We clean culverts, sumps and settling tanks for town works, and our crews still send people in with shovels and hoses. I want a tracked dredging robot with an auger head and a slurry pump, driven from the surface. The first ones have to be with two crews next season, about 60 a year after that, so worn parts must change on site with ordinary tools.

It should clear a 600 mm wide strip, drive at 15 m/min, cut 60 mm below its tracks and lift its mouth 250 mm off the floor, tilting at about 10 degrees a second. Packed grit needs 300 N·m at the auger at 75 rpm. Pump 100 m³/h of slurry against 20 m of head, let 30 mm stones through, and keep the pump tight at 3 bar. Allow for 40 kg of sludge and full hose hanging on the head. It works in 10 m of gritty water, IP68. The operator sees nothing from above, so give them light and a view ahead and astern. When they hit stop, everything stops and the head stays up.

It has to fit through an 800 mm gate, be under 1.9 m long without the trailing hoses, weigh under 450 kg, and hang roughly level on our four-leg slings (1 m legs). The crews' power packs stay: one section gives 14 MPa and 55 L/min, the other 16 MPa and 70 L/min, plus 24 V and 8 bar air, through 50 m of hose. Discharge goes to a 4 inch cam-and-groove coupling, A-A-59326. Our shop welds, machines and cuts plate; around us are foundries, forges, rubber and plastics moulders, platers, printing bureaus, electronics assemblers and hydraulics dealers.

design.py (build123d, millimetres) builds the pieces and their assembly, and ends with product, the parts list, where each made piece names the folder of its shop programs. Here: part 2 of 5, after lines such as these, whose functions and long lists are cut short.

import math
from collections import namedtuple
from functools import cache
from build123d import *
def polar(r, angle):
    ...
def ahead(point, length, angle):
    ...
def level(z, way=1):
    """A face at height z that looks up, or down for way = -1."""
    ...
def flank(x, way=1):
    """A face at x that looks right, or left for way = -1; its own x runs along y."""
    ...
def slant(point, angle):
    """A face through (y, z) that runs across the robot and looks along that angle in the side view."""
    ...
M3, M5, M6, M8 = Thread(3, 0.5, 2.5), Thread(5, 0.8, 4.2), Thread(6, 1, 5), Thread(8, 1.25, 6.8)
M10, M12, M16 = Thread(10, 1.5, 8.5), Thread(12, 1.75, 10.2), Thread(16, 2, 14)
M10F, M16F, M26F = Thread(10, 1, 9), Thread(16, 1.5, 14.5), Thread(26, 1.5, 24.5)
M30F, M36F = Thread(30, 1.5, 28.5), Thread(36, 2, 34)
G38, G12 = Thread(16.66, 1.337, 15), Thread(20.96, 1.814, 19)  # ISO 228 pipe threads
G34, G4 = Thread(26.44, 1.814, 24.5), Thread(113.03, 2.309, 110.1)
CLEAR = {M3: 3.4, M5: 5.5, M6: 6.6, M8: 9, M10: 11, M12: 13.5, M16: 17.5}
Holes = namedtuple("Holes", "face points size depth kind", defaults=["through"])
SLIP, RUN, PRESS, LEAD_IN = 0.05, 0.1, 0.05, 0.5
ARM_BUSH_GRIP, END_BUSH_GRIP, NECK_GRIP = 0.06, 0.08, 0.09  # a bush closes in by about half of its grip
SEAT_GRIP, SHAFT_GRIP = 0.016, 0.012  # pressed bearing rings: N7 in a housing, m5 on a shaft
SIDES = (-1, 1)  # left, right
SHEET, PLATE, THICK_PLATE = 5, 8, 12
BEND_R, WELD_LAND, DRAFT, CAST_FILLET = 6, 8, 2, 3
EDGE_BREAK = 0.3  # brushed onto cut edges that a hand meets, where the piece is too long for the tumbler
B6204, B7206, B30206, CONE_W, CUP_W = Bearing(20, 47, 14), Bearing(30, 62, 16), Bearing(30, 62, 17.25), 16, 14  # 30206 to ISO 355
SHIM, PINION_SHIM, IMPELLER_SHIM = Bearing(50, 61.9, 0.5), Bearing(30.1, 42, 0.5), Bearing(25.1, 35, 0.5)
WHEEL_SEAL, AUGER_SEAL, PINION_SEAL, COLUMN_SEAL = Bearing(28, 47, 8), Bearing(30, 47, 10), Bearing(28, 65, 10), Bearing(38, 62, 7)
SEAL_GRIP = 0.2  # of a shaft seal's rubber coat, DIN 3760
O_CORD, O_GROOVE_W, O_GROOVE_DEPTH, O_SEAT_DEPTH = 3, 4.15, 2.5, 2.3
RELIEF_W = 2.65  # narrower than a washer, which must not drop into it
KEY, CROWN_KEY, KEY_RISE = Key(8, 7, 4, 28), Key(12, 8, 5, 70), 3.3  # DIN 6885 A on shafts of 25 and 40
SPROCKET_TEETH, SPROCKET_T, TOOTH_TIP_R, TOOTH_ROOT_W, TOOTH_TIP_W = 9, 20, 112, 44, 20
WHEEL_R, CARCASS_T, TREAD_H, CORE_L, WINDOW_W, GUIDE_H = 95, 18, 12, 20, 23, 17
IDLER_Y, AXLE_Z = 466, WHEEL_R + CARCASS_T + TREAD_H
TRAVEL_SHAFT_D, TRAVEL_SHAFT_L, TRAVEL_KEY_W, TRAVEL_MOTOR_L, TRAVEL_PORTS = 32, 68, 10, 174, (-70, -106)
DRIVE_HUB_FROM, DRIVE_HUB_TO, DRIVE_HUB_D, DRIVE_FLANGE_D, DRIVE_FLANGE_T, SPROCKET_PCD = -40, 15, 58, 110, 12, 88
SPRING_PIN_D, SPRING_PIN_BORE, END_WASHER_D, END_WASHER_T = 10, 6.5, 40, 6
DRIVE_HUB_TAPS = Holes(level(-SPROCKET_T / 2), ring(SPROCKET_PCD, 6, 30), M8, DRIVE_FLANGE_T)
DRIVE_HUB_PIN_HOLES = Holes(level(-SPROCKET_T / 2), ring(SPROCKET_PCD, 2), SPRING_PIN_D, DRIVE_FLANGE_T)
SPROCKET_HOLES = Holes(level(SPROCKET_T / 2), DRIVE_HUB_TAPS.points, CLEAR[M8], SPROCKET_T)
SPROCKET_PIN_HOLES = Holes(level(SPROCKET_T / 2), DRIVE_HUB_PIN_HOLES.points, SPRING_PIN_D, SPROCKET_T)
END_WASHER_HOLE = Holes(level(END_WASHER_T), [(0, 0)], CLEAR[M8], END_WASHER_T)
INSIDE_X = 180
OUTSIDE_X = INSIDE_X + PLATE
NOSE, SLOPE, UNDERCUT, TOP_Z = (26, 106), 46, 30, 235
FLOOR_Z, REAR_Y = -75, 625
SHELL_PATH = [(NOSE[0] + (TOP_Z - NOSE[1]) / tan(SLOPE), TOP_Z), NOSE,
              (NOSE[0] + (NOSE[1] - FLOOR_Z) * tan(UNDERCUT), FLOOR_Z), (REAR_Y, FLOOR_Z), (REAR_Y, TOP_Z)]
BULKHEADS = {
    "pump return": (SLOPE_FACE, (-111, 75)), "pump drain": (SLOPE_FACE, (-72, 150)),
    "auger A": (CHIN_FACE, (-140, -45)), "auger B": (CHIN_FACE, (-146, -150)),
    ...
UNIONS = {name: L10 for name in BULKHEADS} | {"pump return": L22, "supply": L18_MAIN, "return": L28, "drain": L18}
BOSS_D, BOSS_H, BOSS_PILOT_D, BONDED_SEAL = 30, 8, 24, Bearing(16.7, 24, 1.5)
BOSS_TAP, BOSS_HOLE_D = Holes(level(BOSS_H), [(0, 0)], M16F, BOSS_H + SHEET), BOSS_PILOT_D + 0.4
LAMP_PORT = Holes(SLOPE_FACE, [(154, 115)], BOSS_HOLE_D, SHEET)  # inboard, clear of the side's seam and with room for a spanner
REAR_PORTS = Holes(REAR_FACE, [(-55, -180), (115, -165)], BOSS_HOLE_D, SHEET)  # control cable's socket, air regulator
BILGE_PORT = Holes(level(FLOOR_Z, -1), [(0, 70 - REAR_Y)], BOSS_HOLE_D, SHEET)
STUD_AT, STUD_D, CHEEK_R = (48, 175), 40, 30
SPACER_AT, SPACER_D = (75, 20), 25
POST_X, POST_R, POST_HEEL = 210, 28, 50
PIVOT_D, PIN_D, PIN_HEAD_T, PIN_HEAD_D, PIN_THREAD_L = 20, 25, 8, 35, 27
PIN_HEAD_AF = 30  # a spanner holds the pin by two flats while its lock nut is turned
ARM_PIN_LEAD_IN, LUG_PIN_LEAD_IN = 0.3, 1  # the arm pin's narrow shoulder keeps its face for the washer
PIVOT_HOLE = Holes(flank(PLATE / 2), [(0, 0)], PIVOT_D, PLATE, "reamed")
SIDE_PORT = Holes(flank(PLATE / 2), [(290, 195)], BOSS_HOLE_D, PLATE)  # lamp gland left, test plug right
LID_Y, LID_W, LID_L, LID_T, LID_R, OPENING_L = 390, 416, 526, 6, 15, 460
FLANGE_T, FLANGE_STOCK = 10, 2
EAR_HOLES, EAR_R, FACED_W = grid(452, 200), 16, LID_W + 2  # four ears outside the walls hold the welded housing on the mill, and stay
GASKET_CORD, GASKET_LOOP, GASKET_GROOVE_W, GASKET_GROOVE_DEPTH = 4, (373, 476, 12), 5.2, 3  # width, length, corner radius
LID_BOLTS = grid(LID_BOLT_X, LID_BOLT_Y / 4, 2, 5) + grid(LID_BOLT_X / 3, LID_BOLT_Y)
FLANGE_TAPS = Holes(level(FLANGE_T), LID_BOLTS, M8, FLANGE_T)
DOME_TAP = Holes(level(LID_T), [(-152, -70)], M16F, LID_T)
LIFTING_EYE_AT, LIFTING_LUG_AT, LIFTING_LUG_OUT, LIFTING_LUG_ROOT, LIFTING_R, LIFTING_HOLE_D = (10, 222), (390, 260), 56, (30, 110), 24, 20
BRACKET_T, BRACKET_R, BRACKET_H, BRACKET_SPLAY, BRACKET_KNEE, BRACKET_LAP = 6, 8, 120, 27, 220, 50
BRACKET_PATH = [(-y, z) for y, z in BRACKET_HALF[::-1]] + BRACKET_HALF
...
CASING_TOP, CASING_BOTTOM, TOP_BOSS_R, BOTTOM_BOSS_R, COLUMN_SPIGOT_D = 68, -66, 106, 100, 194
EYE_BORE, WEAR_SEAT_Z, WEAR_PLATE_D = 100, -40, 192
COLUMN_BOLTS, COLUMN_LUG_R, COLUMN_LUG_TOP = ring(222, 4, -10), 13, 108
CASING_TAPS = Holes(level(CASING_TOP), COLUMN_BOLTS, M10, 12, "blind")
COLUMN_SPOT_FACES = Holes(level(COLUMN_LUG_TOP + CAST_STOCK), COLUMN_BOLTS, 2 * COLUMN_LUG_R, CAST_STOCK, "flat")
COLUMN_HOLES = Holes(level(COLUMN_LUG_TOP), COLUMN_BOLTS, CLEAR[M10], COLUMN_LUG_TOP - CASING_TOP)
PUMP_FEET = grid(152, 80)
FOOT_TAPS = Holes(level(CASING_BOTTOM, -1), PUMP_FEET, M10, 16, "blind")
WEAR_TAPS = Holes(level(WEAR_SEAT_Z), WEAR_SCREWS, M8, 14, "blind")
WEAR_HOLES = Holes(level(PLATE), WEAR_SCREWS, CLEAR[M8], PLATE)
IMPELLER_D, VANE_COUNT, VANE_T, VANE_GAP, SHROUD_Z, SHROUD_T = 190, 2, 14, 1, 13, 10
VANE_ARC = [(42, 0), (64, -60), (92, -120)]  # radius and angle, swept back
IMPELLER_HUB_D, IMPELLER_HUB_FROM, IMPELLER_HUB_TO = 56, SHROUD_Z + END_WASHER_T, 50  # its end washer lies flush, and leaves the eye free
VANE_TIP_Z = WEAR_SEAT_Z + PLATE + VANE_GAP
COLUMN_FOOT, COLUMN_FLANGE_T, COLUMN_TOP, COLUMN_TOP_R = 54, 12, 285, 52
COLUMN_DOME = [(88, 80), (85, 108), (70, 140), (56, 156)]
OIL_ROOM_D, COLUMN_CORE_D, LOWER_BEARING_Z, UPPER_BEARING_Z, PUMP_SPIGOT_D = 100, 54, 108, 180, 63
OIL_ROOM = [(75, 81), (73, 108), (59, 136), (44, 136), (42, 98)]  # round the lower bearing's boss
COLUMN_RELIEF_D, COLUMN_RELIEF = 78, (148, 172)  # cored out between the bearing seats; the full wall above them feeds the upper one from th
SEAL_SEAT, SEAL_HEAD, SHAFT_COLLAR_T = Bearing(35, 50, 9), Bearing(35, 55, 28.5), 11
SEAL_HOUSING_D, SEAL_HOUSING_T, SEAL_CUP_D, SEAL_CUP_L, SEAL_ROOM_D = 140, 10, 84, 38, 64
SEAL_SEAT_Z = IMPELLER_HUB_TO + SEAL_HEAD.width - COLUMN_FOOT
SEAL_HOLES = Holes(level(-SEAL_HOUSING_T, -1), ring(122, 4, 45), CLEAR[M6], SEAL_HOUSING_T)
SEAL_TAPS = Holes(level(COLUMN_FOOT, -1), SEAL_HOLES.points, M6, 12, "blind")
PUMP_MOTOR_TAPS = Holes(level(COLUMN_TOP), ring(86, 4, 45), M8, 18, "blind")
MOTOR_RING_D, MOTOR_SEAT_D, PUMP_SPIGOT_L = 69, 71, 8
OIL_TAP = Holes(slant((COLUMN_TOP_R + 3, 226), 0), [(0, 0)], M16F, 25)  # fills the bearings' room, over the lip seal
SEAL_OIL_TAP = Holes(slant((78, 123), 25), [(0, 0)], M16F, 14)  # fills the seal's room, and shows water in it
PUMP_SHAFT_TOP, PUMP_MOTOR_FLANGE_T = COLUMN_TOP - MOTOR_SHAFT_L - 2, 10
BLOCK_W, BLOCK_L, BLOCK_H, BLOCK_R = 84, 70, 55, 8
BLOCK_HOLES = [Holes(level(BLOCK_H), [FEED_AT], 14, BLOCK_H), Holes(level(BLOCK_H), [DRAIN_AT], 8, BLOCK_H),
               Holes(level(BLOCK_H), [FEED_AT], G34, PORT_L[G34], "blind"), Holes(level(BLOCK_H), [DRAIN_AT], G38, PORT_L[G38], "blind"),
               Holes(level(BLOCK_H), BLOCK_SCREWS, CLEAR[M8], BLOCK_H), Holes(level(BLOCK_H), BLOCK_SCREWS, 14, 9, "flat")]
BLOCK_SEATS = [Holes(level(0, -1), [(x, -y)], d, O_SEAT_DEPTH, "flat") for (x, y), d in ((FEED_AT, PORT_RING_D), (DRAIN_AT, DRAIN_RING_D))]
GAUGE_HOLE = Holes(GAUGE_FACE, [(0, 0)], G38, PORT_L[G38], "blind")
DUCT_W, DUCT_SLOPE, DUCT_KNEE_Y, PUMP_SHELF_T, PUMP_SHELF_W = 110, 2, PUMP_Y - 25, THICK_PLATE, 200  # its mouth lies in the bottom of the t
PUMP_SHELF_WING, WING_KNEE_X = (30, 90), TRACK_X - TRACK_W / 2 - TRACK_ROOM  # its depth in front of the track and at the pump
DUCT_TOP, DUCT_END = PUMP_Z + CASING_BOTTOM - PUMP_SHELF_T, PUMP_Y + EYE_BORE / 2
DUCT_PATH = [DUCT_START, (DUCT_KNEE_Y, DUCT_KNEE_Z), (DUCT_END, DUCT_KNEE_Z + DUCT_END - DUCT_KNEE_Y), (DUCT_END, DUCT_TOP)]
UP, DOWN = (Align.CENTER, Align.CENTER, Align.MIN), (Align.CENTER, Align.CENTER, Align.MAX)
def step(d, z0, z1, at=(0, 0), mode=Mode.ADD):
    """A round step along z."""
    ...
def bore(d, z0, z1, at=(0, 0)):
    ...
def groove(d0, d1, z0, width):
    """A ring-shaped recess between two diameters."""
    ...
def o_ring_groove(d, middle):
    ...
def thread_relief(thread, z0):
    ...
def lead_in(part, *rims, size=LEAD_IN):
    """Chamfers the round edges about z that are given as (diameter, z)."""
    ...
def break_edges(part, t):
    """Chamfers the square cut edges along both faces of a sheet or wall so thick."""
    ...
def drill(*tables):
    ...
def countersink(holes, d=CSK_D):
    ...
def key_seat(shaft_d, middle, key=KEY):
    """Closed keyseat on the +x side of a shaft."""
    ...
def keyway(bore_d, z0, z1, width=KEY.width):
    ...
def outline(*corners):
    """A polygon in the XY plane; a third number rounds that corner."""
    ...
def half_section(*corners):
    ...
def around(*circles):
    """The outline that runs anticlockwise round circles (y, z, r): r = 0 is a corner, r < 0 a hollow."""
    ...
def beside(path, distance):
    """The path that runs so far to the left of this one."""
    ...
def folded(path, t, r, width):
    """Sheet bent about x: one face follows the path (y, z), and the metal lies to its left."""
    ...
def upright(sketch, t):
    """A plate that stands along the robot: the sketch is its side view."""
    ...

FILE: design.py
def make_sprocket():
    with BuildPart() as sprocket:
        with BuildSketch():
            Circle(WHEEL_R)
            root = WHEEL_R - 4
            tooth = outline((root, -TOOTH_ROOT_W / 2), (TOOTH_TIP_R, -TOOTH_TIP_W / 2, 6), (TOOTH_TIP_R, TOOTH_TIP_W / 2, 6), (root, TOOTH_ROOT_W / 2))
            with PolarLocations(0, SPROCKET_TEETH, 180 / SPROCKET_TEETH):
                add(tooth)
            Circle(DRIVE_HUB_D / 2, mode=Mode.SUBTRACT)
        extrude(amount=SPROCKET_T / 2, both=True)
        drill(SPROCKET_HOLES, SPROCKET_PIN_HOLES)
    return sprocket.part


def make_sprocket_hub():
    """Overhung on the motor's shaft; its barrel pilots the sprocket, and two spring pins carry the torque."""
    barrel, flange = DRIVE_HUB_D - SLIP, (-SPROCKET_T / 2 - DRIVE_FLANGE_T, -SPROCKET_T / 2)
    with BuildPart() as hub:
        step(barrel, DRIVE_HUB_FROM, DRIVE_HUB_TO)
        step(DRIVE_FLANGE_D, *flange)
        bore(TRAVEL_SHAFT_D, DRIVE_HUB_FROM, DRIVE_HUB_TO)
        lead_in(hub, *[(d, z) for d in (barrel, TRAVEL_SHAFT_D) for z in (DRIVE_HUB_FROM, DRIVE_HUB_TO)], *[(DRIVE_FLANGE_D, z) for z in flange])
        keyway(TRAVEL_SHAFT_D, DRIVE_HUB_FROM, DRIVE_HUB_TO, TRAVEL_KEY_W)
        drill(DRIVE_HUB_TAPS, DRIVE_HUB_PIN_HOLES)
    return hub.part


def make_end_washer():
    """Draws a sprocket's hub, or the impeller, against the shoulder of its shaft."""
    with BuildPart() as washer:
        step(END_WASHER_D, 0, END_WASHER_T)
        drill(END_WASHER_HOLE)
        countersink(END_WASHER_HOLE)
    return washer.part


# ================================================================ valve housing
def make_housing_shell():
    with BuildPart() as shell:
        folded(SHELL_PATH, SHEET, BEND_R, 2 * INSIDE_X)
        drill(*[Holes(face, [at], UNIONS[name].shank + 0.4, SHEET) for name, (face, at) in BULKHEADS.items()], LAMP_PORT, REAR_PORTS, BILGE_PORT)
    return shell.part


def make_housing_side(brushed=True):
    """Side wall, with the cheek that carries the arm's pin, the cylinder's stud and the front lifting eye."""
    with BuildPart() as side:
        upright(around((*SHELL_PATH[2], WELD_LAND), (*SHELL_PATH[3], WELD_LAND), (REAR_Y + WELD_LAND, TOP_Z, 0),
                       (SHELL_PATH[0][0] - 3 * WELD_LAND, TOP_Z, 0), (*LIFTING_EYE_AT, LIFTING_R),
                       (STUD_AT[0] - 2 * CHEEK_R, STUD_AT[1] - 10, -CHEEK_R / 2), (0, 0, CHEEK_R)), PLATE)
        if brushed:
            break_edges(side, PLATE)
        drill(PIVOT_HOLE, SIDE_PORT, Holes(flank(PLATE / 2), [LIFTING_EYE_AT], LIFTING_HOLE_D, PLATE))
    return side.part


def make_port_boss():
    with BuildPart() as boss:
        step(BOSS_D, 0, BOSS_H)
        step(BOSS_PILOT_D, -SHEET, 0)
        lead_in(boss, (BOSS_D, BOSS_H), (BOSS_PILOT_D, -SHEET))
        drill(BOSS_TAP)
    return boss.part


def gasket_line(out=0):
    """The middle of the lid's cord ring, or a line so far outside it."""
    width, length, r = GASKET_LOOP
    with BuildSketch() as sketch:
        RectangleRounded(width + 2 * out, length + 2 * out, r + out)
    return sketch.sketch


def make_housing_flange(brushed=True):
    """Faced between its ears and grooved after welding; the lid closes on it metal to metal."""
    with BuildPart() as flange:
        with BuildSketch():
            RectangleRounded(LID_W, LID_L, LID_R)
            with Locations(*[(0, y) for x, y in EAR_HOLES if x > 0]):
                SlotCenterToCenter(2 * EAR_HOLES[-1][0], 2 * EAR_R)
            RectangleRounded(2 * INSIDE_X, OPENING_L, 4, mode=Mode.SUBTRACT)
            with Locations(*EAR_HOLES):
                Circle(CLEAR[M8] / 2, mode=Mode.SUBTRACT)
        extrude(amount=FLANGE_T + FLANGE_STOCK)
        with Locations(level(FLANGE_T)):
            Box(FACED_W, LID_L, FLANGE_STOCK, align=UP, mode=Mode.SUBTRACT)
        if brushed:
            underside, seat, ears = flange.edges().filter_by(Plane.XY).group_by(Axis.Z)
            chamfer(underside + ears + seat.filter_by(lambda e: abs(e.center().X) < FACED_W / 2 - 0.001), EDGE_BREAK)
        with BuildSketch(level(FLANGE_T)):
            add(gasket_line(GASKET_GROOVE_W / 2))
            add(gasket_line(-GASKET_GROOVE_W / 2), mode=Mode.SUBTRACT)
        extrude(amount=-GASKET_GROOVE_DEPTH, mode=Mode.SUBTRACT)
        drill(FLANGE_TAPS)
    return flange.part


def make_lid(brushed=True):
    with BuildPart() as lid:
        with BuildSketch():
            RectangleRounded(LID_W, LID_L, LID_R)
        extrude(amount=LID_T)
        if brushed:
            break_edges(lid, LID_T)
        drill(Holes(level(LID_T), LID_BOLTS, CLEAR[M8], LID_T), DOME_TAP)
    return lid.part


def make_lifting_lug():
    """Stands out of the housing's side, round the edge of the lid and the cutter that faces its flange; from its eye."""
    wall, (top, foot) = -LIFTING_LUG_OUT, LIFTING_LUG_ROOT
    with BuildPart() as lug:
        upright(around((wall, -foot, 0), (wall + THICK_PLATE, -foot, 0), (0, 0, LIFTING_R), (-LIFTING_R, -top, 0), (wall, -top, 0)), THICK_PLATE)
        drill(Holes(flank(THICK_PLATE / 2), [(0, 0)], LIFTING_HOLE_D, THICK_PLATE))
    return lug.part


def make_tether_eye(brushed=True):
    """Laps both sides of the housing and shields the hoses' ends; a cable stocking, shackled to its legs, takes the pull. From the middle of its web."""
    with BuildPart() as eye:
        folded(BRACKET_PATH, BRACKET_T, BRACKET_R, BRACKET_H)
        if brushed:
            break_edges(eye, BRACKET_T)
        drill(Holes(level(BRACKET_T), [(0, 0)], TETHER_HOLE_D, BRACKET_T), Holes(level(BRACKET_T), GROMMET_BOLTS, CLEAR[M8], BRACKET_T), *LANYARD_HOLES)
    return eye.part


def make_pivot_post():
    """Outer cheek of the arm's pivot; it takes the cylinder's thrust from the stud into the lamp shelf."""
    notch = [(SHELF_FROM + POST_HEEL, SHELF_Z - PLATE, 0), (SHELF_FROM, SHELF_Z - PLATE, 0), (SHELF_FROM, SHELF_Z, 0)]
    with BuildPart() as post:
        upright(around((0, 0, POST_R), (*SPACER_AT, POST_R - 6), *notch, (*STUD_AT, POST_R + 2)), PLATE)
        drill(Holes(flank(PLATE / 2), [STUD_AT], STUD_D + 0.4, PLATE), PIVOT_HOLE)
    return post.part


def make_post_spacer():
    with BuildPart() as part:
        step(SPACER_D, 0, POST_X - OUTSIDE_X)
    return part.part


def threaded_end(part, z):
    """M16 for a washer and a lock nut, from z up."""
    step(M16.d, z, z + PIN_THREAD_L)
    thread_relief(M16, z)
    lead_in(part, (M16.d, z + PIN_THREAD_L), size=1.5)


def make_cylinder_stud():
    shoulder = CYLINDER_X - STUD_GAP / 2 - OUTSIDE_X
    with BuildPart() as stud:
        step(STUD_D, 0, shoulder)
        step(PIN_D - RUN, shoulder, shoulder + STUD_GAP)
        lead_in(stud, (STUD_D, shoulder), (PIN_D - RUN, shoulder + STUD_GAP))
        threaded_end(stud, shoulder + STUD_GAP)
    return stud.part


def headed_pin(d, grip, lead):
    """The nut's washer stops on the shoulder, so the nut can't pinch the cheeks."""
    with BuildPart() as pin:
        step(PIN_HEAD_D, -PIN_HEAD_T, 0)
        step(d - RUN, 0, grip)
        lead_in(pin, (PIN_HEAD_D, -PIN_HEAD_T), size=1)
        lead_in(pin, (d - RUN, grip), size=lead)
        threaded_end(pin, grip)
        with Locations((0, 0, -PIN_HEAD_T)), GridLocations(0, PIN_HEAD_AF + PIN_HEAD_D, 1, 2):
            Box(PIN_HEAD_D, PIN_HEAD_D, PIN_HEAD_T, align=UP, mode=Mode.SUBTRACT)
    return pin.part


def make_arm_pin():
    return headed_pin(PIVOT_D, POST_X + PLATE - INSIDE_X, ARM_PIN_LEAD_IN)


def make_lug_pin():
    return headed_pin(PIN_D, LUG_GAP + 2 * LUG_T, LUG_PIN_LEAD_IN)


def make_tab():
    """Tapped tab, welded on by its edge: it holds the grille's sides and the board's tray."""
    with BuildPart() as tab:
        extrude(outline((0, -TAB_W / 2), (TAB_L, -TAB_W / 2, 4), (TAB_L, TAB_W / 2, 4), (0, TAB_W / 2)), PLATE)
        drill(TAB_TAP)
    return tab.part


def lamp_shelf(side, camera_holes):
    half, length = (SHELF_OUT - OUTSIDE_X) / 2 * side, SHELF_TO - SHELF_FROM
    with BuildPart() as shelf:
        extrude(outline((-half, 0), (half, 0, 10), (half, length, 10), (-half, length)), -PLATE)
        drill(SHELF_TAPS[side], camera_holes)
    return shelf.part


def make_left_lamp_shelf():
    return lamp_shelf(-1, POST_TAPS)


def make_right_lamp_shelf():
    return lamp_shelf(1, Holes(level(0), [(MAST_AT[0] - SHELF_X, MAST_AT[1] - SHELF_FROM)], CLEAR[M8], PLATE))


YOKE_PATH = [(-YOKE_GAP / 2 - YOKE_T, YOKE_H + YOKE_W / 2), (-YOKE_GAP / 2 - YOKE_T, 0), (YOKE_GAP / 2 + YOKE_T, 0), (YOKE_GAP / 2 + YOKE_T, YOKE_H + YOKE_W / 2)]


def make_lamp_yoke():
    with BuildPart() as yoke:
        folded(YOKE_PATH, YOKE_T, YOKE_R, YOKE_W)
        fillet(yoke.edges().filter_by(Axis.Y).group_by(Axis.Z)[-1], YOKE_W / 2 - 3)
        drill(Holes(level(YOKE_T), [(y, x) for x, y in YOKE_BOLTS], CLEAR[M8], YOKE_T),
              Holes(slant((YOKE_PATH[-1][0], YOKE_H), 0), [(0, 0)], CLEAR[M8], YOKE_GAP + 2 * YOKE_T))
    return yoke.part


CAMERA_POST_H = CAMERA_Z - CAMERA_FOOT - SHELF_Z
CAMERA_POST_PATH = [(-CAMERA_POST_FOOT, 0), (0, 0), (0, CAMERA_POST_H), (CAMERA_Y - CAMERA_POST_Y - 18, CAMERA_POST_H)]


def make_camera_post():
    with BuildPart() as post:
        folded(CAMERA_POST_PATH, PLATE, CAMERA_POST_R, CAMERA_POST_W)
        drill(Holes(level(PLATE), CAMERA_POST_BOLTS, CLEAR[M8], PLATE), Holes(level(CAMERA_POST_H), [(0, CAMERA_Y - CAMERA_POST_Y)], CLEAR[M8], PLATE))
    return post.part


def make_camera_mast():
    with BuildPart() as mast:
        step(MAST_D, 0, MAST_L)
        lead_in(mast, (MAST_D, 0), (MAST_D, MAST_L))
        drill(*MAST_TAPS)
    return mast.part


def make_manifold_rail():
    with BuildPart() as rail:
        Box(RAIL_L, RAIL_W, THICK_PLATE, align=UP)
        drill(RAIL_TAPS)
    return rail.part


def make_manifold():
    with BuildPart() as block:
        Box(MANIFOLD_W, MANIFOLD_L, MANIFOLD_H, align=DOWN)
        drill(*manifold_holes())
    return block.part


def make_board_tray():
    with BuildPart() as tray:
        with BuildSketch():
            RectangleRounded(TRAY_W, TRAY_L, 4)
            with Locations(*TRAY_BOLTS):
                Circle(CLEAR[M8] / 2, mode=Mode.SUBTRACT)
        extrude(amount=TRAY_T)
        drill(STANDOFF_HOLES)
    return tray.part


def on_header(name, inward, column):
    """A point on the board, so far behind a header's mouth and so many pitches from its middle."""
    angle, along, _ = HEADERS[name]
    return ahead(polar((BOARD_L if angle % 180 else BOARD_W) / 2 - inward, angle), along + column * HEADER_PITCH, angle + 90)


def make_valve_board():
    pegs = {on_header(name, HEADER_PEG_IN, s * (ways - 2) / 4 if ways > 4 else 0) for name, (*_, ways) in HEADERS.items() for s in SIDES}
    with BuildPart() as board:
        with BuildSketch():
            Rectangle(BOARD_W, BOARD_L)
        extrude(amount=BOARD_T)
        drill(Holes(level(BOARD_T), BOARD_SCREWS, BOARD_HOLE_D, BOARD_T), Holes(level(BOARD_T), sorted(pegs), HEADER_PEG_D, BOARD_T))
    return board.part


# ================================================================ hood and grille
GRILLE_PATH = [ahead(GRILLE_NOSE, UPPER_L, 90 - GRILLE_LEAN), GRILLE_NOSE, ahead(GRILLE_NOSE, LOWER_L, GRILLE_LEAN - 90)]


def make_grille(brushed=True):
    with BuildPart() as grille:
        folded(GRILLE_PATH, GRILLE_T, GRILLE_R, HEAD_W)
        fillet(grille.edges().filter_by(lambda e: abs(e.length - GRILLE_T) < 0.001), GRILLE_CORNER_R)
        with BuildSketch(UPPER_FACE):
            with Locations((0, SLOT_START + UPPER_SLOT_L + SLOT_BAR / 2)), GridLocations(SLOT_PITCH, UPPER_SLOT_L + SLOT_BAR, SLOT_COUNT, 2):
                Rectangle(SLOT_W, UPPER_SLOT_L)
        extrude(amount=-GRILLE_T, mode=Mode.SUBTRACT)
        with BuildSketch(LOWER_FACE):
            with Locations((0, -SLOT_START - LOWER_SLOT_L / 2)), GridLocations(SLOT_PITCH, 0, SLOT_COUNT, 1):
                Rectangle(SLOT_W, LOWER_SLOT_L)
        extrude(amount=-GRILLE_T, mode=Mode.SUBTRACT)
        if brushed:
            break_edges(grille, GRILLE_T)
        drill(Holes(UPPER_FACE, UPPER_BOLTS, CLEAR[M8], GRILLE_T), Holes(LOWER_FACE, LOWER_BOLTS, CLEAR[M8], GRILLE_T))
    return grille.part


def make_hood_shell(brushed=True):
    with BuildPart() as shell:
        folded(HOOD_PATH, SHEET, BEND_R, 2 * HOOD_X)
        lintel, sill = (1, TROUGH_HALF - PORT_LINTEL), (2, FLOOR_END)
        port = on_trough(*lintel, -SHEET), on_trough(*lintel, BACK_Y), on_trough(*sill, BACK_Y), on_trough(*sill, -SHEET)
        extrude(Plane.YZ * outline(*port), DUCT_W / 2, both=True, mode=Mode.SUBTRACT)  # suction port
        if brushed:
            break_edges(shell, SHEET)
        drill(Holes(level(ROOF_TOP), [(0, 0)], GLAND_D + 0.4, SHEET), Holes(level(ROOF_TOP), GLAND_SCREWS, CLEAR[M8], SHEET))
    return shell.part


def make_hood_floor(brushed=True):
    with BuildPart() as floor:
        extrude(outline((-HOOD_X, FLOOR_FRONT), (HOOD_X, FLOOR_FRONT), (HOOD_X, FLOOR_END), (-HOOD_X, FLOOR_END)), -PLATE)
        if brushed:
            break_edges(floor, PLATE)
        drill(FLOOR_TAPS)
    return floor.part

def make_hood_side(brushed=True):
    rim = beside(HOOD_PATH, SHEET + WELD_LAND)  # flush with the floor's underside, so that the lip runs on under it
    top = beside(GRILLE_PATH, GRILLE_T)[0]
    with BuildPart() as side:
        upright(outline(behind_grille(on_trough(2, FLOOR_FRONT, SHEET + PLATE)[1]), (*behind_grille(GRILLE_NOSE[1]), GRILLE_R), top, (top[0] + 2 * PLATE, top[1], 4), (top[0] + 4 * PLATE, rim[0][1], 10),
                        *[(*p, BEND_R + SHEET + WELD_LAND) for p in rim[1:5]]), PLATE)
        if brushed:
            break_edges(side, PLATE)
        drill(Holes(flank(PLATE / 2), [(0, 0)], END_D + END_FLOAT, PLATE), HOOD_SIDE_TAPS)
    return side.part


def make_top_rail():
    with BuildPart() as rail:
        Box(2 * HOOD_X, TOP_RAIL_W, PLATE, align=(Align.CENTER, Align.MAX, Align.MIN))
        drill(TOP_RAIL_TAPS)
    return rail.part


def make_foot_tab():
    half = FOOT_TAB_W / 2
    with BuildPart() as tab:
        extrude(around((-half, -FOOT_TAB_DROP, 0), (half, -FOOT_TAB_DROP, 0), (0, 0, half)), PLATE)
        drill(FOOT_TAB_TAP)
    return tab.part


def make_scraper_lip(brushed=True):
    """The ramp's leading edge, and the lowest of the head; it is turned round when worn."""
    with BuildPart() as lip:
        with BuildSketch():
            RectangleRounded(HEAD_W, LIP_W, 4)
        extrude(amount=PLATE)
        if brushed:
            break_edges(lip, PLATE)
        drill(LIP_HOLES)
        countersink(LIP_HOLES)
    return lip.part


def make_pedestal():
    with BuildPart() as pedestal:
        with BuildSketch():
            RectangleRounded(PEDESTAL_W, PEDESTAL_L, PEDESTAL_R)
            RectangleRounded(PEDESTAL_W - 2 * SHEET, PEDESTAL_L - 2 * SHEET, PEDESTAL_R - SHEET, mode=Mode.SUBTRACT)
        extrude(amount=PEDESTAL_TOP - PLATE - ROOF_TOP)
        for face, (width, height) in (*[(flank(0, s), SIDE_SCUPPER) for s in SIDES], (slant((0, 0), 0), REAR_SCUPPER)):
            with BuildSketch(face):
                RectangleRounded(width, 2 * height, SCUPPER_R)
            extrude(amount=PEDESTAL_W, mode=Mode.SUBTRACT)
    return pedestal.part


def gland_outline(room=0):
    """The flange of the pinion's gland, or a line so far round it."""
    with BuildSketch() as sketch:
        RectangleRounded(*[size + 2 * room for size in GLAND_FLANGE], PLATE + room)
        Circle(GLAND_FLANGE_R + room)
        fillet(sketch.vertices().filter_by(lambda v: 1 < abs(v.X) < GLAND_FLANGE_R and abs(v.Y) > 1), 10 - room)
    return sketch.sketch


def make_pedestal_top():
    half, front, rear = PEDESTAL_W / 2 - 1, -PEDESTAL_L / 2 - BEAD_R, LOOP_Y + 14
    with BuildPart() as top:
        extrude(outline((-half, front, 4), (half, front, 4), (half, rear, 12), (-half, rear, 12)), PLATE)
        extrude(gland_outline(1), PLATE, mode=Mode.SUBTRACT)  # passes the pinion's gland
        drill(PEDESTAL_TAPS, LOOP_HOLES)
    return top.part


def make_motor_plate():
    with BuildPart() as plate:
        with BuildSketch():
            RectangleRounded(MOTOR_PLATE_W, MOTOR_PLATE_W, 4)
            Circle(MOTOR_SPIGOT_D / 2 + 0.15, mode=Mode.SUBTRACT)
            with Locations(*MOTOR_BOLTS):
                Circle(CLEAR[M8] / 2, mode=Mode.SUBTRACT)
        extrude(amount=PLATE)
    return plate.part


LOOP_PATH = LOOP_HALF + [(-x, z) for x, z in LOOP_HALF[::-1]]


def make_guard_loop():
    """Shields the auger motor's ports and gives a hand hold; the robot is hoisted by the eyes and lugs on its sides."""
    with BuildPart() as loop:
        with BuildLine(Plane.XZ):
            FilletPolyline(*LOOP_PATH, radius=LOOP_R)
        with BuildSketch():
            with Locations((LOOP_HALF[0][0], 0)):
                Circle(LOOP_D / 2)
        sweep()
    return loop.part


def hood_root(down_slope, heel_z):
    """Corners (y, z) down the outside of the hood, round the bend between the roof's slope and the back."""
    _, top, corner, *_ = beside(HOOD_PATH, SHEET)
    return [ahead(top, down_slope, -ROOF_SLOPE), corner, (BACK_OUT, heel_z)]


def make_hood_lug():
    foot = [(y - EYE_AT[0], z - EYE_AT[1], 0) for y, z in (*hood_root(*LUG_ROOT), (BACK_OUT + LUG_R, LUG_ROOT[1]))]
    with BuildPart() as lug:
        upright(around(*foot, (0, 0, LUG_R)), LUG_T)
        drill(LUG_HOLE)
    return lug.part


def make_lift_arm(brushed=True):
    """Cranked, so that it clears the track when the head digs below level."""
    hollow, heel = (*NEAREST_IDLER, -AXLE_Z - TRACK_ROOM), (BACK_OUT + 2 * THICK_PLATE, ARM_ROOT[1])
    with BuildPart() as arm:
        upright(around(*[(*p, 0) for p in (*hood_root(*ARM_ROOT), heel)], hollow, (*HEAD_PIVOT, ARM_EYE_R), (*ARM_KNEE, ARM_KNEE_R)), THICK_PLATE)
        if brushed:
            break_edges(arm, THICK_PLATE)
        drill(ARM_HOLE)
    return arm.part


def make_arm_bush():
    flange, length = ARM_X - OUTSIDE_X - BUSH_PLAY, POST_X - ARM_X - BUSH_PLAY
    with BuildPart() as bush:
        step(BUSH_FLANGE_D, -flange, 0)
        step(BUSH_D + ARM_BUSH_GRIP, 0, length)
        bore(PIVOT_D, -flange, length)
        lead_in(bush, (BUSH_D + ARM_BUSH_GRIP, length), (PIVOT_D, length), (PIVOT_D, -flange), (BUSH_FLANGE_D, -flange))
    return bush.part


def make_duct_floor():
    with BuildPart() as floor:
        folded(DUCT_PATH[::-1], SHEET, BEND_R, DUCT_W)
    return floor.part


def make_duct_side(brushed=True):
    """Its front follows the trough's outside, along the edge of the suction port."""
    rim, outside = beside(DUCT_PATH, -SHEET), beside(HOOD_PATH, SHEET)
    with BuildPart() as side:
        upright(outline(rim[0], *[(*p, BEND_R + SHEET) for p in rim[1:3]], rim[3], (BACK_OUT, DUCT_TOP), *outside[3:5], on_trough(2, FLOOR_END, SHEET)), SHEET)
        if brushed:
            break_edges(side, SHEET)
    return side.part


def make_pump_shelf():
    """Its wings run along the hood's back to the lift arms, and carry the pump's weight and the hose's pull into them."""
    half, front = PUMP_SHELF_W / 2, BACK_OUT - PUMP_Y
    side = [(ARM_X, front), (ARM_X, front + PUMP_SHELF_WING[0]), (WING_KNEE_X, front + PUMP_SHELF_WING[0], 20), (half, front + PUMP_SHELF_WING[1], 20), (half, half, 50)]
    with BuildPart() as shelf:
        extrude(outline(*side, *[(-x, *rest) for x, *rest in side[::-1]]), PUMP_SHELF_T)
        bore(EYE_BORE, 0, PUMP_SHELF_T)
        drill(Holes(level(PUMP_SHELF_T), PUMP_FEET, CLEAR[M10], PUMP_SHELF_T))
    return shelf.part


# ================================================================ auger and its drive
def make_auger_tube():
    length = AUGER_TO - AUGER_FROM
    with BuildPart() as tube:
        step(AUGER_TUBE_D, 0, length)
        bore(AUGER_SHAFT_D, 0, length)
        lead_in(tube, *[(d, z) for d in (AUGER_TUBE_D, AUGER_SHAFT_D) for z in (0, length)], size=1)
        drill(TUBE_PIN_HOLES)
    return tube.part


def flight_face(inner, outer, side):
    """Points (r, z) on the upper or lower face of a flight of even thickness."""
    radii = [inner + (outer - inner) * (k / 6) ** 2 for k in range(7)]
    return [(r, side * FLIGHT_T / 2 * math.hypot(1, FLIGHT_PITCH / (2 * math.pi * r))) for r in radii]


def flight(left):
    inner, outer = AUGER_TUBE_D / 2 + 0.2, FLIGHT_D / 2
    with BuildPart() as part:
        with BuildLine():
            Helix(FLIGHT_PITCH, FLIGHT_PITCH * FLIGHT_WRAP / 360, outer, lefthand=left)
        with BuildSketch(Plane.XZ):
            with BuildLine():
                upper, lower = Spline(*flight_face(inner, outer, 1)), Spline(*flight_face(inner, outer, -1))
                Line(upper @ 0, lower @ 0)
                Line(upper @ 1, lower @ 1)
            make_face()
        sweep(is_frenet=True)
        hand = -1 if left else 1
        for end, way in ((0, hand), (hand * FLIGHT_WRAP, -hand)):
            root, rim = Vector(polar(inner, end)), Vector(polar(outer, end + way * FLIGHT_RAKE))
            corner = outline(*[tuple(root + (rim - root) * k)[:2] for k in (-0.1, 1.1)], polar(1.2 * outer, end - way * 10))
            extrude(corner, 2 * FLIGHT_PITCH, both=True, mode=Mode.SUBTRACT)
    return part.part


def make_left_flight():
    return flight(left=True)


def make_right_flight():
    return flight(left=False)


def make_auger_stub():
    with BuildPart() as stub:
        step(AUGER_SHAFT_D - RUN, 0, STUB_TO - STUB_FROM)
        lead_in(stub, (AUGER_SHAFT_D - RUN, 0), (AUGER_SHAFT_D - RUN, STUB_TO - STUB_FROM), size=1)
        drill(STUB_PIN_HOLE)
    return stub.part


def make_end_housing():
    floor = END_BUSH_L - PLATE
    with BuildPart() as housing:
        step(END_D, -PLATE, END_L)
        step(END_FLANGE_D, 0, PLATE)
        bore(END_BUSH_D, -PLATE, floor)
        lead_in(housing, (END_D, -PLATE), (END_D, END_L), (END_FLANGE_D, PLATE), (END_BUSH_D, -PLATE), size=1)
        drill(Holes(level(END_L), [(0, 0)], M6, END_L - floor), END_HOLES)
    return housing.part


def make_end_bush():
    with BuildPart() as bush:
        step(END_BUSH_D + END_BUSH_GRIP, 0, END_BUSH_L)
        bore(AUGER_SHAFT_D, 0, END_BUSH_L)
        lead_in(bush, *[(d, z) for d in (END_BUSH_D + END_BUSH_GRIP, AUGER_SHAFT_D) for z in (0, END_BUSH_L)])
    return bush.part


def gearbox_body():
    """The outside as cast, parted at x = 0."""
    half, top = NECK_Y + CAST_STOCK + 1, ROOF_Z + CAST_STOCK + 1
    with BuildPart() as body:
        with BuildSketch(Plane.YZ) as side:
            Circle(GEARBOX_D / 2 + 1)
            RectangleRounded(2 * half, top, 5, align=(Align.CENTER, Align.MIN))
            fillet(side.vertices().filter_by(lambda v: 20 < v.Y < GEARBOX_D / 2), 15)
        extrude(amount=GEARBOX_X + CAST_STOCK, both=True, taper=1.5)
    return body.part


def make_gearbox_housing():
    with BuildPart() as housing:
        add(gearbox_body())
        Box(2 * GEARBOX_X, 2 * GEARBOX_D, 2 * ROOF_Z, mode=Mode.INTERSECT)
        with Locations(FILLER_FACE), Locations((0, -FILLER_H / 2 - 1)):
            Box(2 * GEARBOX_D, ROOF_Z, 20, align=(Align.CENTER, Align.MIN, Align.MIN), mode=Mode.SUBTRACT)
        Cylinder(GEARBOX_BORE / 2, 2 * GEARBOX_X, rotation=(0, 90, 0), mode=Mode.SUBTRACT)
        bore(GLAND_D, 0, ROOF_Z)
        lead_in(housing, (GLAND_D, ROOF_Z), size=1)
        chamfer(housing.edges().filter_by(GeomType.CIRCLE).filter_by(lambda e: abs(2 * e.radius - GEARBOX_BORE) < 0.001), 1)
        drill(*COVER_TAPS, NECK_TAPS, FILLER_TAPS, FILLER_WAY, FILLER_SEAT, OIL_DRAIN_TAP, COMPENSATOR_TAP, CHARGING_TAP, CHARGING_WAY, *SPARE_TAPS)
        for taps in SPARE_TAPS:
            countersink(taps._replace(size=M6.d), SPARE_CSK_D)
    return housing.part


def make_gearbox_cover():
    """Holds a tapered bearing and a cassette seal; its nose keeps rags off the shaft."""
    inner, hub, nose = BEARING_X - GEARBOX_X, COVER_HUB_X - GEARBOX_X, COVER_NOSE_X - GEARBOX_X
    seat = inner + B30206.width + SHIM.width
    with BuildPart() as cover:
        step(GEARBOX_BORE - SLIP, inner, 0)
        step(GEARBOX_D - 2, 0, COVER_T)
        step(COVER_HUB_D, 0, hub)
        step(AUGER_TUBE_D, 0, nose)
        bore(AUGER_SHAFT_D + 1, inner, nose)
        bore(AUGER_SEAL.outside, inner, seat + 1 + AUGER_SEAL.width)
        bore(B30206.outside - SEAT_GRIP, inner, seat)
        lead_in(cover, (GEARBOX_BORE - SLIP, inner), (B30206.outside - SEAT_GRIP, inner), (AUGER_SEAL.outside, seat), (GEARBOX_D - 2, COVER_T), (COVER_HUB_D, hub), (AUGER_TUBE_D, nose), size=1)
        o_ring_groove(GEARBOX_BORE, inner / 2)
        drill(COVER_HOLES)
    return cover.part


def make_filler_cover():
    with BuildPart() as cover:
        with BuildSketch():
            RectangleRounded(FILLER_W, FILLER_H, FILLER_R)
        extrude(amount=FILLER_T)
        with Locations((0, 0, FILLER_T)), GridLocations(RIB_PITCH, 0, 2, 1):
            Box(RIB_W, FILLER_H, RIB_H, align=UP)
        drill(FILLER_HOLES)
    return cover.part


CUP_SEATS = PINION_BEARING_Z + B30206.width, PINION_NUT_Z - B30206.width


def make_pinion_gland():
    """Cartridge for the pinion, its bearings and its seal; it centres the gearbox in the roof, and is bled over the upper bearing."""
    d, seat, seal = GLAND_D - SLIP, B30206.outside - SEAT_GRIP, GLAND_TOP - PINION_SEAL.width
    with BuildPart() as gland:
        step(d, GLAND_Z, ROOF_TOP)
        extrude(Pos(0, 0, ROOF_TOP) * gland_outline(), GLAND_FLANGE_T)
        step(GLAND_HEAD_D, ROOF_TOP, GLAND_TOP)
        bore(GLAND_WAY_D, GLAND_Z, GLAND_TOP)
        bore(seat, GLAND_Z, CUP_SEATS[0])
        bore(seat, CUP_SEATS[1], GLAND_TOP)
        bore(PINION_SEAL.outside, seal, GLAND_TOP)
        lead_in(gland, (d, GLAND_Z), (seat, GLAND_Z), (seat, seal), (GLAND_HEAD_D, GLAND_TOP), (PINION_SEAL.outside, GLAND_TOP))
        o_ring_groove(GLAND_D, GLAND_RING_Z)
        drill(GLAND_WAY, GLAND_CHARGING_WAY, BLEED_TAP, BLEED_WAY, GLAND_HOLES)
    return gland.part


def make_pinion_spacer():
    """Faced to the length that gives the bearings their preload."""
    with BuildPart() as part:
        step(PINION_SPACER_D, 0, PINION_SPACER_L)
        bore(B30206.bore + RUN, 0, PINION_SPACER_L)
        lead_in(part, *[(d, z) for d in (PINION_SPACER_D, B30206.bore + RUN) for z in (0, PINION_SPACER_L)])
    return part.part


def make_cross_shaft():
    with BuildPart() as shaft:
        step(AUGER_SHAFT_D - SLIP, -CROSS_SHAFT_X, CROSS_SHAFT_X)
        step(AUGER_SHAFT_D + SHAFT_GRIP, -COVER_HUB_X, COVER_HUB_X)
        step(CROWN_SEAT_D, LEAD_IN - BEARING_X, COLLAR_X)
        step(COLLAR_D, COLLAR_X, BEARING_X)
        lead_in(shaft, (CROWN_SEAT_D, LEAD_IN - BEARING_X))
        lead_in(shaft, *[(AUGER_SHAFT_D - SLIP, s * CROSS_SHAFT_X) for s in SIDES], size=1)
        key_seat(CROWN_SEAT_D, CROWN_KEY_X, CROWN_KEY)
        drill(SHAFT_PIN_HOLES)
    return shaft.part


def make_drive_sleeve():
    """Couples the pump's shaft to its motor, whose spigot stands in the same bore as the bearings."""
    with BuildPart() as sleeve:
        step(SLEEVE_D, 0, SLEEVE_L)
        bore(MOTOR_SHAFT_D, 0, SLEEVE_L)
        lead_in(sleeve, *[(d, z) for d in (SLEEVE_D, MOTOR_SHAFT_D) for z in (0, SLEEVE_L)], size=1)
        keyway(MOTOR_SHAFT_D, 0, SLEEVE_L)
        drill(SLEEVE_TAP)
    return sleeve.part


# ================================================================ slurry pump
def volute(wall, neck):
    """Casing, throat and upturned outlet, less the wall; neck: the outlet's points (r, z) above the parting."""
    r, h, ball = VOLUTE_R - wall, VOLUTE_H - wall, OUTLET_D / 2 - wall
    with BuildPart() as part:
        with BuildSketch(Plane.XZ, mode=Mode.PRIVATE) as section:
            SlotOverall(2 * r, 2 * h)
            split(bisect_by=Plane.YZ)
        revolve(Pos(*VOLUTE_AT) * section.sketch, Axis((*VOLUTE_AT, 0), (0, 0, 1)))
        with Locations(Plane((*THROAT_AT, 0), (0, 0, 1), Vector(OUTLET_AT) - Vector(THROAT_AT))):
            Cylinder(THROAT_D / 2 - wall, math.dist(THROAT_AT, OUTLET_AT), align=UP)
        with BuildSketch(Plane.XZ, mode=Mode.PRIVATE) as elbow:
            with BuildLine():
                RadiusArc((0, -ball), (ball, 0), -ball)
                Polyline((ball, 0), *neck, (0, neck[-1][1]), (0, -ball))
            make_face()
        revolve(Pos(*OUTLET_AT) * Rot(0, 0, -90) * elbow.sketch, Axis((*OUTLET_AT, 0), (0, 0, 1)))
    return part.part


def flange_outline(r):
    with BuildSketch() as sketch:
        Circle(r)
        with Locations(*COLUMN_BOLTS):
            Circle(COLUMN_LUG_R + 1)
        fillet(sketch.vertices().filter_by(lambda v: abs(math.hypot(v.X, v.Y) - r) < 0.001 and abs(v.Y) > 0.001), 6)
    return sketch.sketch


def casing_body():
    """The outside as cast, parted at z = 0."""
    with BuildPart() as body:
        add(volute(0, [(OUTLET_D / 2 - 1.5, OUTLET_Z + CAST_STOCK)]))
        extrude(Pos(0, 0, 30) * flange_outline(TOP_BOSS_R + 1), CASING_TOP + CAST_STOCK - 30, taper=DRAFT)
        fillet(body.edges(Select.NEW), CAST_FILLET)
        revolve(half_section((0, 0), (BOTTOM_BOSS_R + 2.5, 0), (BOTTOM_BOSS_R, CASING_BOTTOM - CAST_STOCK), (0, CASING_BOTTOM - CAST_STOCK)), Axis.Z)
        fillet(body.edges(Select.NEW), CAST_FILLET)
    return body.part


def casing_core(prints=0):
    """The way of the slurry as cast; prints: how far the core stands out of the three openings."""
    socket = SOCKET_D / 2 - CAST_STOCK - 0.5
    with BuildPart() as core:
        add(volute(CASING_WALL, [(socket, OUTLET_Z - SOCKET_L - 8), (socket, OUTLET_Z + CAST_STOCK + prints)]))
        seat, r = WEAR_SEAT_Z + CAST_STOCK, COLUMN_SPIGOT_D / 2
        revolve(half_section((0, seat), (r - 4, seat), (r + 10, -VOLUTE_H + 2), (0, -VOLUTE_H + 2)), Axis.Z, mode=Mode.SUBTRACT)
        step(EYE_BORE, CASING_BOTTOM - CAST_STOCK - prints, 0)
        step(COLUMN_SPIGOT_D - 2 * CAST_STOCK - 1, 0, CASING_TOP + CAST_STOCK + prints)
    return core.part


def make_pump_casing():
    with BuildPart() as casing:
        add(casing_body())
        add(casing_core(1), mode=Mode.SUBTRACT)
        bore(4 * VOLUTE_R, CASING_TOP, CASING_TOP + 10)
        bore(4 * VOLUTE_R, CASING_BOTTOM - 10, CASING_BOTTOM)
        bore(COLUMN_SPIGOT_D, WEAR_SEAT_Z, CASING_TOP)
        bore(OUTLET_D + 1, OUTLET_Z, CASING_TOP, OUTLET_AT)
        bore(SOCKET_D, OUTLET_Z - SOCKET_L - 1, OUTLET_Z, OUTLET_AT)
        lead_in(casing, (COLUMN_SPIGOT_D, CASING_TOP), size=1)
        drill(CASING_TAPS, FOOT_TAPS, WEAR_TAPS, *SOCKET_TAPS)
    return casing.part


def make_outlet_neck():
    """Steel ring with the outlet's G4 thread; the mill has no tap so large."""
    floor = NECK_H - NECK_THREAD_L
    with BuildPart() as neck:
        step(OUTLET_D, 0, NECK_H)
        step(SOCKET_D + NECK_GRIP, -SOCKET_L, 0)
        bore(NECK_BORE, -SOCKET_L, NECK_H)
        bore(G4.d, floor, NECK_H)
        bore(G4.d + 1, floor, floor + 4)
        lead_in(neck, (SOCKET_D + NECK_GRIP, -SOCKET_L), (OUTLET_D, NECK_H), size=1)
        o_ring_groove(SOCKET_D, -SOCKET_L / 2)  # takes the dog points
    return neck.part


def make_wear_plate():
    with BuildPart() as plate:
        step(WEAR_PLATE_D, 0, PLATE)
        bore(EYE_BORE, 0, PLATE)
        drill(WEAR_HOLES)
        countersink(WEAR_HOLES)
    return plate.part


def impeller_body():
    """As cast, parted under the shroud: two swept-back vanes leave channels of 44 x 65."""
    r, hub, back, top = IMPELLER_D / 2 + 5.5, IMPELLER_HUB_D / 2 + CAST_STOCK, SHROUD_Z + SHROUD_T + CAST_STOCK + 1, IMPELLER_HUB_TO + CAST_STOCK
    with BuildPart() as body:
        revolve(half_section((0, SHROUD_Z), (r, SHROUD_Z), (r - 1, back), (hub + 1.5, back, 5), (hub, top), (0, top)), Axis.Z)
        with BuildSketch(Plane.XY.offset(SHROUD_Z)):
            with BuildLine(mode=Mode.PRIVATE) as camber:
                ThreePointArc(*[polar(*p) for p in VANE_ARC])
            with PolarLocations(0, VANE_COUNT):
                SlotArc(camber.edge(), VANE_T)
        extrude(amount=SHROUD_Z - VANE_TIP_Z + CAST_STOCK, dir=(0, 0, -1), taper=DRAFT)
        fillet(body.edges().filter_by_position(Axis.Z, SHROUD_Z, SHROUD_Z).filter_by(lambda e: math.hypot(*tuple(e @ 0.5)[:2]) < r - 1), CAST_FILLET)
    return body.part


IMPELLER_TURNED = [(0, VANE_TIP_Z), (IMPELLER_D / 2, VANE_TIP_Z), (IMPELLER_D / 2, SHROUD_Z + SHROUD_T), (IMPELLER_HUB_D / 2, SHROUD_Z + SHROUD_T),
                   (IMPELLER_HUB_D / 2, IMPELLER_HUB_TO), (0, IMPELLER_HUB_TO)]


def make_impeller():
    with BuildPart() as impeller:
        add(impeller_body())
        revolve(half_section(*IMPELLER_TURNED), Axis.Z, mode=Mode.INTERSECT)
        bore(END_WASHER_D + 1, VANE_TIP_Z, IMPELLER_HUB_FROM)
        bore(MOTOR_SHAFT_D, IMPELLER_HUB_FROM, IMPELLER_HUB_TO)
        lead_in(impeller, (MOTOR_SHAFT_D, IMPELLER_HUB_TO))
        keyway(MOTOR_SHAFT_D, IMPELLER_HUB_FROM, IMPELLER_HUB_TO)
    return impeller.part


def column_body():
    """The outside as cast, parted under the flange."""
    parting, spigot = CASING_TOP - CAST_STOCK, COLUMN_SPIGOT_D / 2 + CAST_STOCK
    with BuildPart() as body:
        revolve(half_section((0, COLUMN_FOOT - CAST_STOCK), (spigot, COLUMN_FOOT - CAST_STOCK), (spigot + 1, parting, 2), (TOP_BOSS_R, parting),
                             (TOP_BOSS_R - 0.5, CASING_TOP + COLUMN_FLANGE_T, 3), (*COLUMN_DOME[0], 4), *[(*p, 20) for p in COLUMN_DOME[1:]],
                             (COLUMN_TOP_R, COLUMN_TOP + CAST_STOCK), (0, COLUMN_TOP + CAST_STOCK)), Axis.Z)
        with Locations(*[(*at, parting) for at in COLUMN_BOLTS]):
            Cone(COLUMN_LUG_R + 0.5, COLUMN_LUG_R - 1, COLUMN_LUG_TOP + CAST_STOCK - parting, align=UP)
    return body.part


def column_core(prints=0):
    """Oil room and shaft way as cast."""
    room, way, foot, top = OIL_ROOM_D / 2 - CAST_STOCK - 0.5, COLUMN_CORE_D / 2, COLUMN_FOOT - CAST_STOCK - prints, COLUMN_TOP + CAST_STOCK + prints
    z0, z1 = COLUMN_RELIEF
    relief = [(way, z0), (COLUMN_RELIEF_D / 2, z0 + 4), (COLUMN_RELIEF_D / 2, z1 - 4), (way, z1)]
    with BuildPart() as core:
        revolve(half_section((0, foot), (room, foot), *[(*p, 4) for p in [(room, OIL_ROOM[0][1] - 2), *OIL_ROOM, (way, OIL_ROOM[-1][1]), *relief]], (way, top), (0, top)), Axis.Z)
    return core.part


def make_pump_column():
    """Cover of the casing and housing of the pump's bearings."""
    spigot = COLUMN_SPIGOT_D - 2 * RUN
    with BuildPart() as column:
        add(column_body())
        add(column_core(1), mode=Mode.SUBTRACT)
        bore(2 * VOLUTE_R, COLUMN_FOOT - 10, COLUMN_FOOT)
        groove(spigot, 2 * VOLUTE_R, COLUMN_FOOT, CASING_TOP - COLUMN_FOOT)
        bore(2 * VOLUTE_R, COLUMN_TOP, COLUMN_TOP + 10)
        bore(OIL_ROOM_D, COLUMN_FOOT, COLUMN_FOOT + SEAL_HOUSING_T + 2)
        bore(B7206.outside - SEAT_GRIP, COLUMN_FOOT, LOWER_BEARING_Z + B7206.width)
        bore(B7206.outside - SEAT_GRIP, UPPER_BEARING_Z, COLUMN_TOP)
        bore(PUMP_SPIGOT_D, UPPER_BEARING_Z + B7206.width + 2, COLUMN_TOP)
        bore(MOTOR_SEAT_D, COLUMN_TOP - O_SEAT_DEPTH, COLUMN_TOP)
        lead_in(column, (spigot, COLUMN_FOOT), (OIL_ROOM_D, COLUMN_FOOT), size=1)
        lead_in(column, (PUMP_SPIGOT_D, COLUMN_TOP - O_SEAT_DEPTH))
        o_ring_groove(COLUMN_SPIGOT_D, (COLUMN_FOOT + CASING_TOP) / 2)
        drill(COLUMN_SPOT_FACES, COLUMN_HOLES, SEAL_TAPS, PUMP_MOTOR_TAPS, OIL_TAP, SEAL_OIL_TAP)
    return column.part

def make_seal_housing():
    """Its room opens toward the impeller, so that sand is flung out of it."""
    t = SEAL_HOUSING_T
    with BuildPart() as housing:
        step(SEAL_HOUSING_D, -t, 0)
        step(OIL_ROOM_D - SLIP, 0, t)
        step(SEAL_CUP_D, t, SEAL_CUP_L)
        revolve(half_section((0, -t), (SEAL_CUP_D / 2, -t), (SEAL_ROOM_D / 2, SEAL_SEAT_Z), (0, SEAL_SEAT_Z)), Axis.Z, mode=Mode.SUBTRACT)
        bore(SEAL_SEAT.outside, -t, SEAL_SEAT_Z + SEAL_SEAT.width)
        bore(SEAL_SEAT.bore + 4, -t, SEAL_CUP_L)
        lead_in(housing, (SEAL_HOUSING_D, -t), (OIL_ROOM_D - SLIP, t), (SEAL_CUP_D, SEAL_CUP_L), (SEAL_SEAT.outside, SEAL_SEAT_Z), size=1)
        o_ring_groove(OIL_ROOM_D, t / 2)
        drill(SEAL_HOLES)
    return housing.part


PUMP_NUT_Z, PUMP_THREAD_L = UPPER_BEARING_Z + B7206.width, 8
PUMP_SHAFT_FOOT, IMPELLER_SHOULDER = IMPELLER_HUB_FROM + 1, IMPELLER_HUB_TO + IMPELLER_SHIM.width
PUMP_KEY_Z = (PUMP_SHAFT_FOOT + IMPELLER_HUB_TO) / 2, PUMP_SHAFT_TOP - KEY_FROM_END
IMPELLER_TAP = Holes(level(PUMP_SHAFT_FOOT, -1), [(0, 0)], M8, 21, "blind")


def make_pump_shaft():
    end, collar = MOTOR_SHAFT_D - SLIP, LOWER_BEARING_Z - SHAFT_COLLAR_T
    with BuildPart() as shaft:
        step(end, PUMP_SHAFT_FOOT, PUMP_SHAFT_TOP)
        step(SEAL_HEAD.bore, IMPELLER_SHOULDER, collar)
        step(COLUMN_SEAL.bore, collar, LOWER_BEARING_Z)
        step(B7206.bore + SHAFT_GRIP, LOWER_BEARING_Z, PUMP_NUT_Z)
        step(M30F.d, PUMP_NUT_Z, PUMP_NUT_Z + PUMP_THREAD_L)
        lead_in(shaft, (M30F.d, PUMP_NUT_Z + PUMP_THREAD_L), (COLUMN_SEAL.bore, collar), (end, PUMP_SHAFT_TOP), size=1)
        lead_in(shaft, (end, PUMP_SHAFT_FOOT), (SEAL_HEAD.bore, IMPELLER_SHOULDER))
        thread_relief(M30F, PUMP_NUT_Z - RELIEF_W)
        for middle in PUMP_KEY_Z:
            key_seat(MOTOR_SHAFT_D, middle)
        drill(IMPELLER_TAP)
    return shaft.part


def make_coupling_block():
    """Port block on the pump's motor: feed, case drain and a gauge port."""
    with BuildPart() as block:
        with BuildSketch():
            RectangleRounded(BLOCK_W, BLOCK_L, BLOCK_R)
        extrude(amount=BLOCK_H)
        drill(*BLOCK_HOLES, *BLOCK_SEATS, GAUGE_HOLE)
    return block.part


# ================================================================ bought parts
HEX_AF, HEX_HEAD = {M6: 10, M8: 13, M10: 16, M12: 18, M16: 24, M16F: 24}, {M6: 4, M8: 5.3, M10: 6.4, M12: 7.5}
NUT_H = {M6: 5.2, M8: 6.8, M12: 10.8, M16: 14.8, M16F: 8}
CAP_HEAD_D, CAP_KEY = {M3: 5.5, M5: 8.5, M6: 10, M8: 13}, {M3: 2.5, M5: 4, M6: 5, M8: 6}
WASHER = {M8: (8.4, 16, 1.6), M16: (17, 30, 3)}
PORT_HEX, FERRULE_D = {G38: 22, G12: 27, G34: 32}, {G38: 19, G12: 23, G34: 29}


def hexagon(af, z0, z1, at=(0, 0), sides=6, mode=Mode.ADD):
    with BuildSketch() as sketch:
        RegularPolygon(af / 2, sides, major_radius=False, rotation=0 if sides == 6 else 180 / sides)
    extrude(Pos(*at, z0) * sketch.sketch, z1 - z0, mode=mode)


def make_hex_bolt(thread, length):
    af, head = HEX_AF[thread], HEX_HEAD[thread]
    with BuildPart() as bolt:
        hexagon(af, 0, head)
        revolve(half_section((0, 0), (af, 0), (af, head - af / 4), (af / 2 - 0.2, head), (0, head)), Axis.Z, mode=Mode.INTERSECT)
        step(thread.d, -length, 0)
        lead_in(bolt, (thread.d, -length))
    return bolt.part


def make_flange_bolt(thread, length):
    """Its flange bridges the idler's slot."""
    with BuildPart() as bolt:
        step(2 * thread.d + 2, 0, 2.5)
        hexagon(HEX_AF[thread] - 2, 0, thread.d - 0.5)
        step(thread.d, -length, 0)
        lead_in(bolt, (thread.d, -length))
    return bolt.part


def make_cap_screw(thread, length):
    with BuildPart() as screw:
        step(CAP_HEAD_D[thread], 0, thread.d)
        step(thread.d, -length, 0)
        lead_in(screw, (CAP_HEAD_D[thread], thread.d), (thread.d, -length), size=thread.d / 12)
        hexagon(CAP_KEY[thread], 0.45 * thread.d, thread.d, mode=Mode.SUBTRACT)
    return screw.part


def make_countersunk_screw(length):
    r = CSK_D / 2 - 0.05
    with BuildPart() as screw:
        revolve(half_section((0, 0), (r, 0), (M8.d / 2, M8.d / 2 - r), (M8.d / 2, -length), (0, -length)), Axis.Z)
        hexagon(5, -3.5, 0, mode=Mode.SUBTRACT)
    return screw.part


def make_set_screw(thread, length, dog=0):
    with BuildPart() as screw:
        step(thread.d, dog - length, 0)
        step(DOG_D, -length, 0)
        hexagon(thread.d / 2, -thread.d / 4 - 1.5, 0, mode=Mode.SUBTRACT)
    return screw.part


def make_nut(thread, nylon_ring=0):
    height = NUT_H[thread]
    with BuildPart() as nut:
        hexagon(HEX_AF[thread], 0, height)
        if nylon_ring:
            step(HEX_AF[thread] - 2, height, height + nylon_ring)
        bore(thread.d, 0, height + nylon_ring)
    return nut.part


def make_ring(inside, outside, width, edge=0):
    with BuildPart() as part:
        step(outside, 0, width)
        bore(inside, 0, width)
        if edge:
            lead_in(part, *[(d, z) for d in (inside, outside) for z in (0, width)], size=edge)
    return part.part


def make_bearing_ring(bearing, inner):
    split_d = bearing.bore + 0.32 * (bearing.outside - bearing.bore)
    return make_ring(*((bearing.bore, split_d) if inner else (split_d + 0.6, bearing.outside)), bearing.width, LEAD_IN)


def make_tapered_ring(cone):
    """Cone with its rollers, or cup, of a 30206; from the cone's back."""
    split_d, (z0, z1) = (B30206.bore + B30206.outside) / 2, (0, CONE_W) if cone else (B30206.width - CUP_W, B30206.width)
    inside, outside = (B30206.bore, split_d) if cone else (split_d + 0.6, B30206.outside)
    with BuildPart() as part:
        step(outside, z0, z1)
        bore(inside, z0, z1)
        lead_in(part, *[(d, z) for d in (inside, outside) for z in (z0, z1)])
    return part.part


def make_lip_seal(size):
    """Open toward z = 0."""
    with BuildPart() as seal:
        step(size.outside + SEAL_GRIP, 0, size.width)
        bore(size.bore - SEAL_GRIP, 0, size.width)
        groove(size.bore + 4, size.outside - 4, 0, size.width - 2)
    return seal.part


def make_cassette_seal(size):
    """Its lips run on its own stainless sleeve, behind a greased labyrinth at the outer face."""
    with BuildPart() as seal:
        step(size.outside + SEAL_GRIP, 0, size.width)
        bore(size.bore - SEAL_GRIP, 0, size.width)
        groove(size.outside - 8, size.outside - 6, size.width - 2, 2)
    return seal.part


def make_o_ring(bore_d):
    with BuildPart() as o_ring:
        Torus(bore_d / 2 - O_GROOVE_DEPTH + O_CORD / 2, O_CORD / 2)
    return o_ring.part


def make_face_ring(outside, cord=O_CORD):
    with BuildPart() as o_ring:
        Torus((outside - cord) / 2, cord / 2)
    return o_ring.part


def make_lid_gasket():
    with BuildPart() as gasket:
        with BuildSketch(Plane.XZ):
            with Locations((GASKET_LOOP[0] / 2, 0)):
                Circle(GASKET_CORD / 2)
        sweep(path=gasket_line().wire())
    return gasket.part


def make_weld_bead(length, leg=BEAD_R, opening=90):
    """Fillet weld along x, in the corner of a floor and a wall that rises behind it at that angle."""
    with BuildPart() as bead:
        with BuildSketch(Plane.YZ):
            with BuildLine():
                Polyline((-leg, 0), (0, 0), polar(leg, 180 - opening))
                CenterArc((0, 0), leg, 180 - opening, opening)
            make_face()
        extrude(amount=length / 2, both=True)
    return bead.part
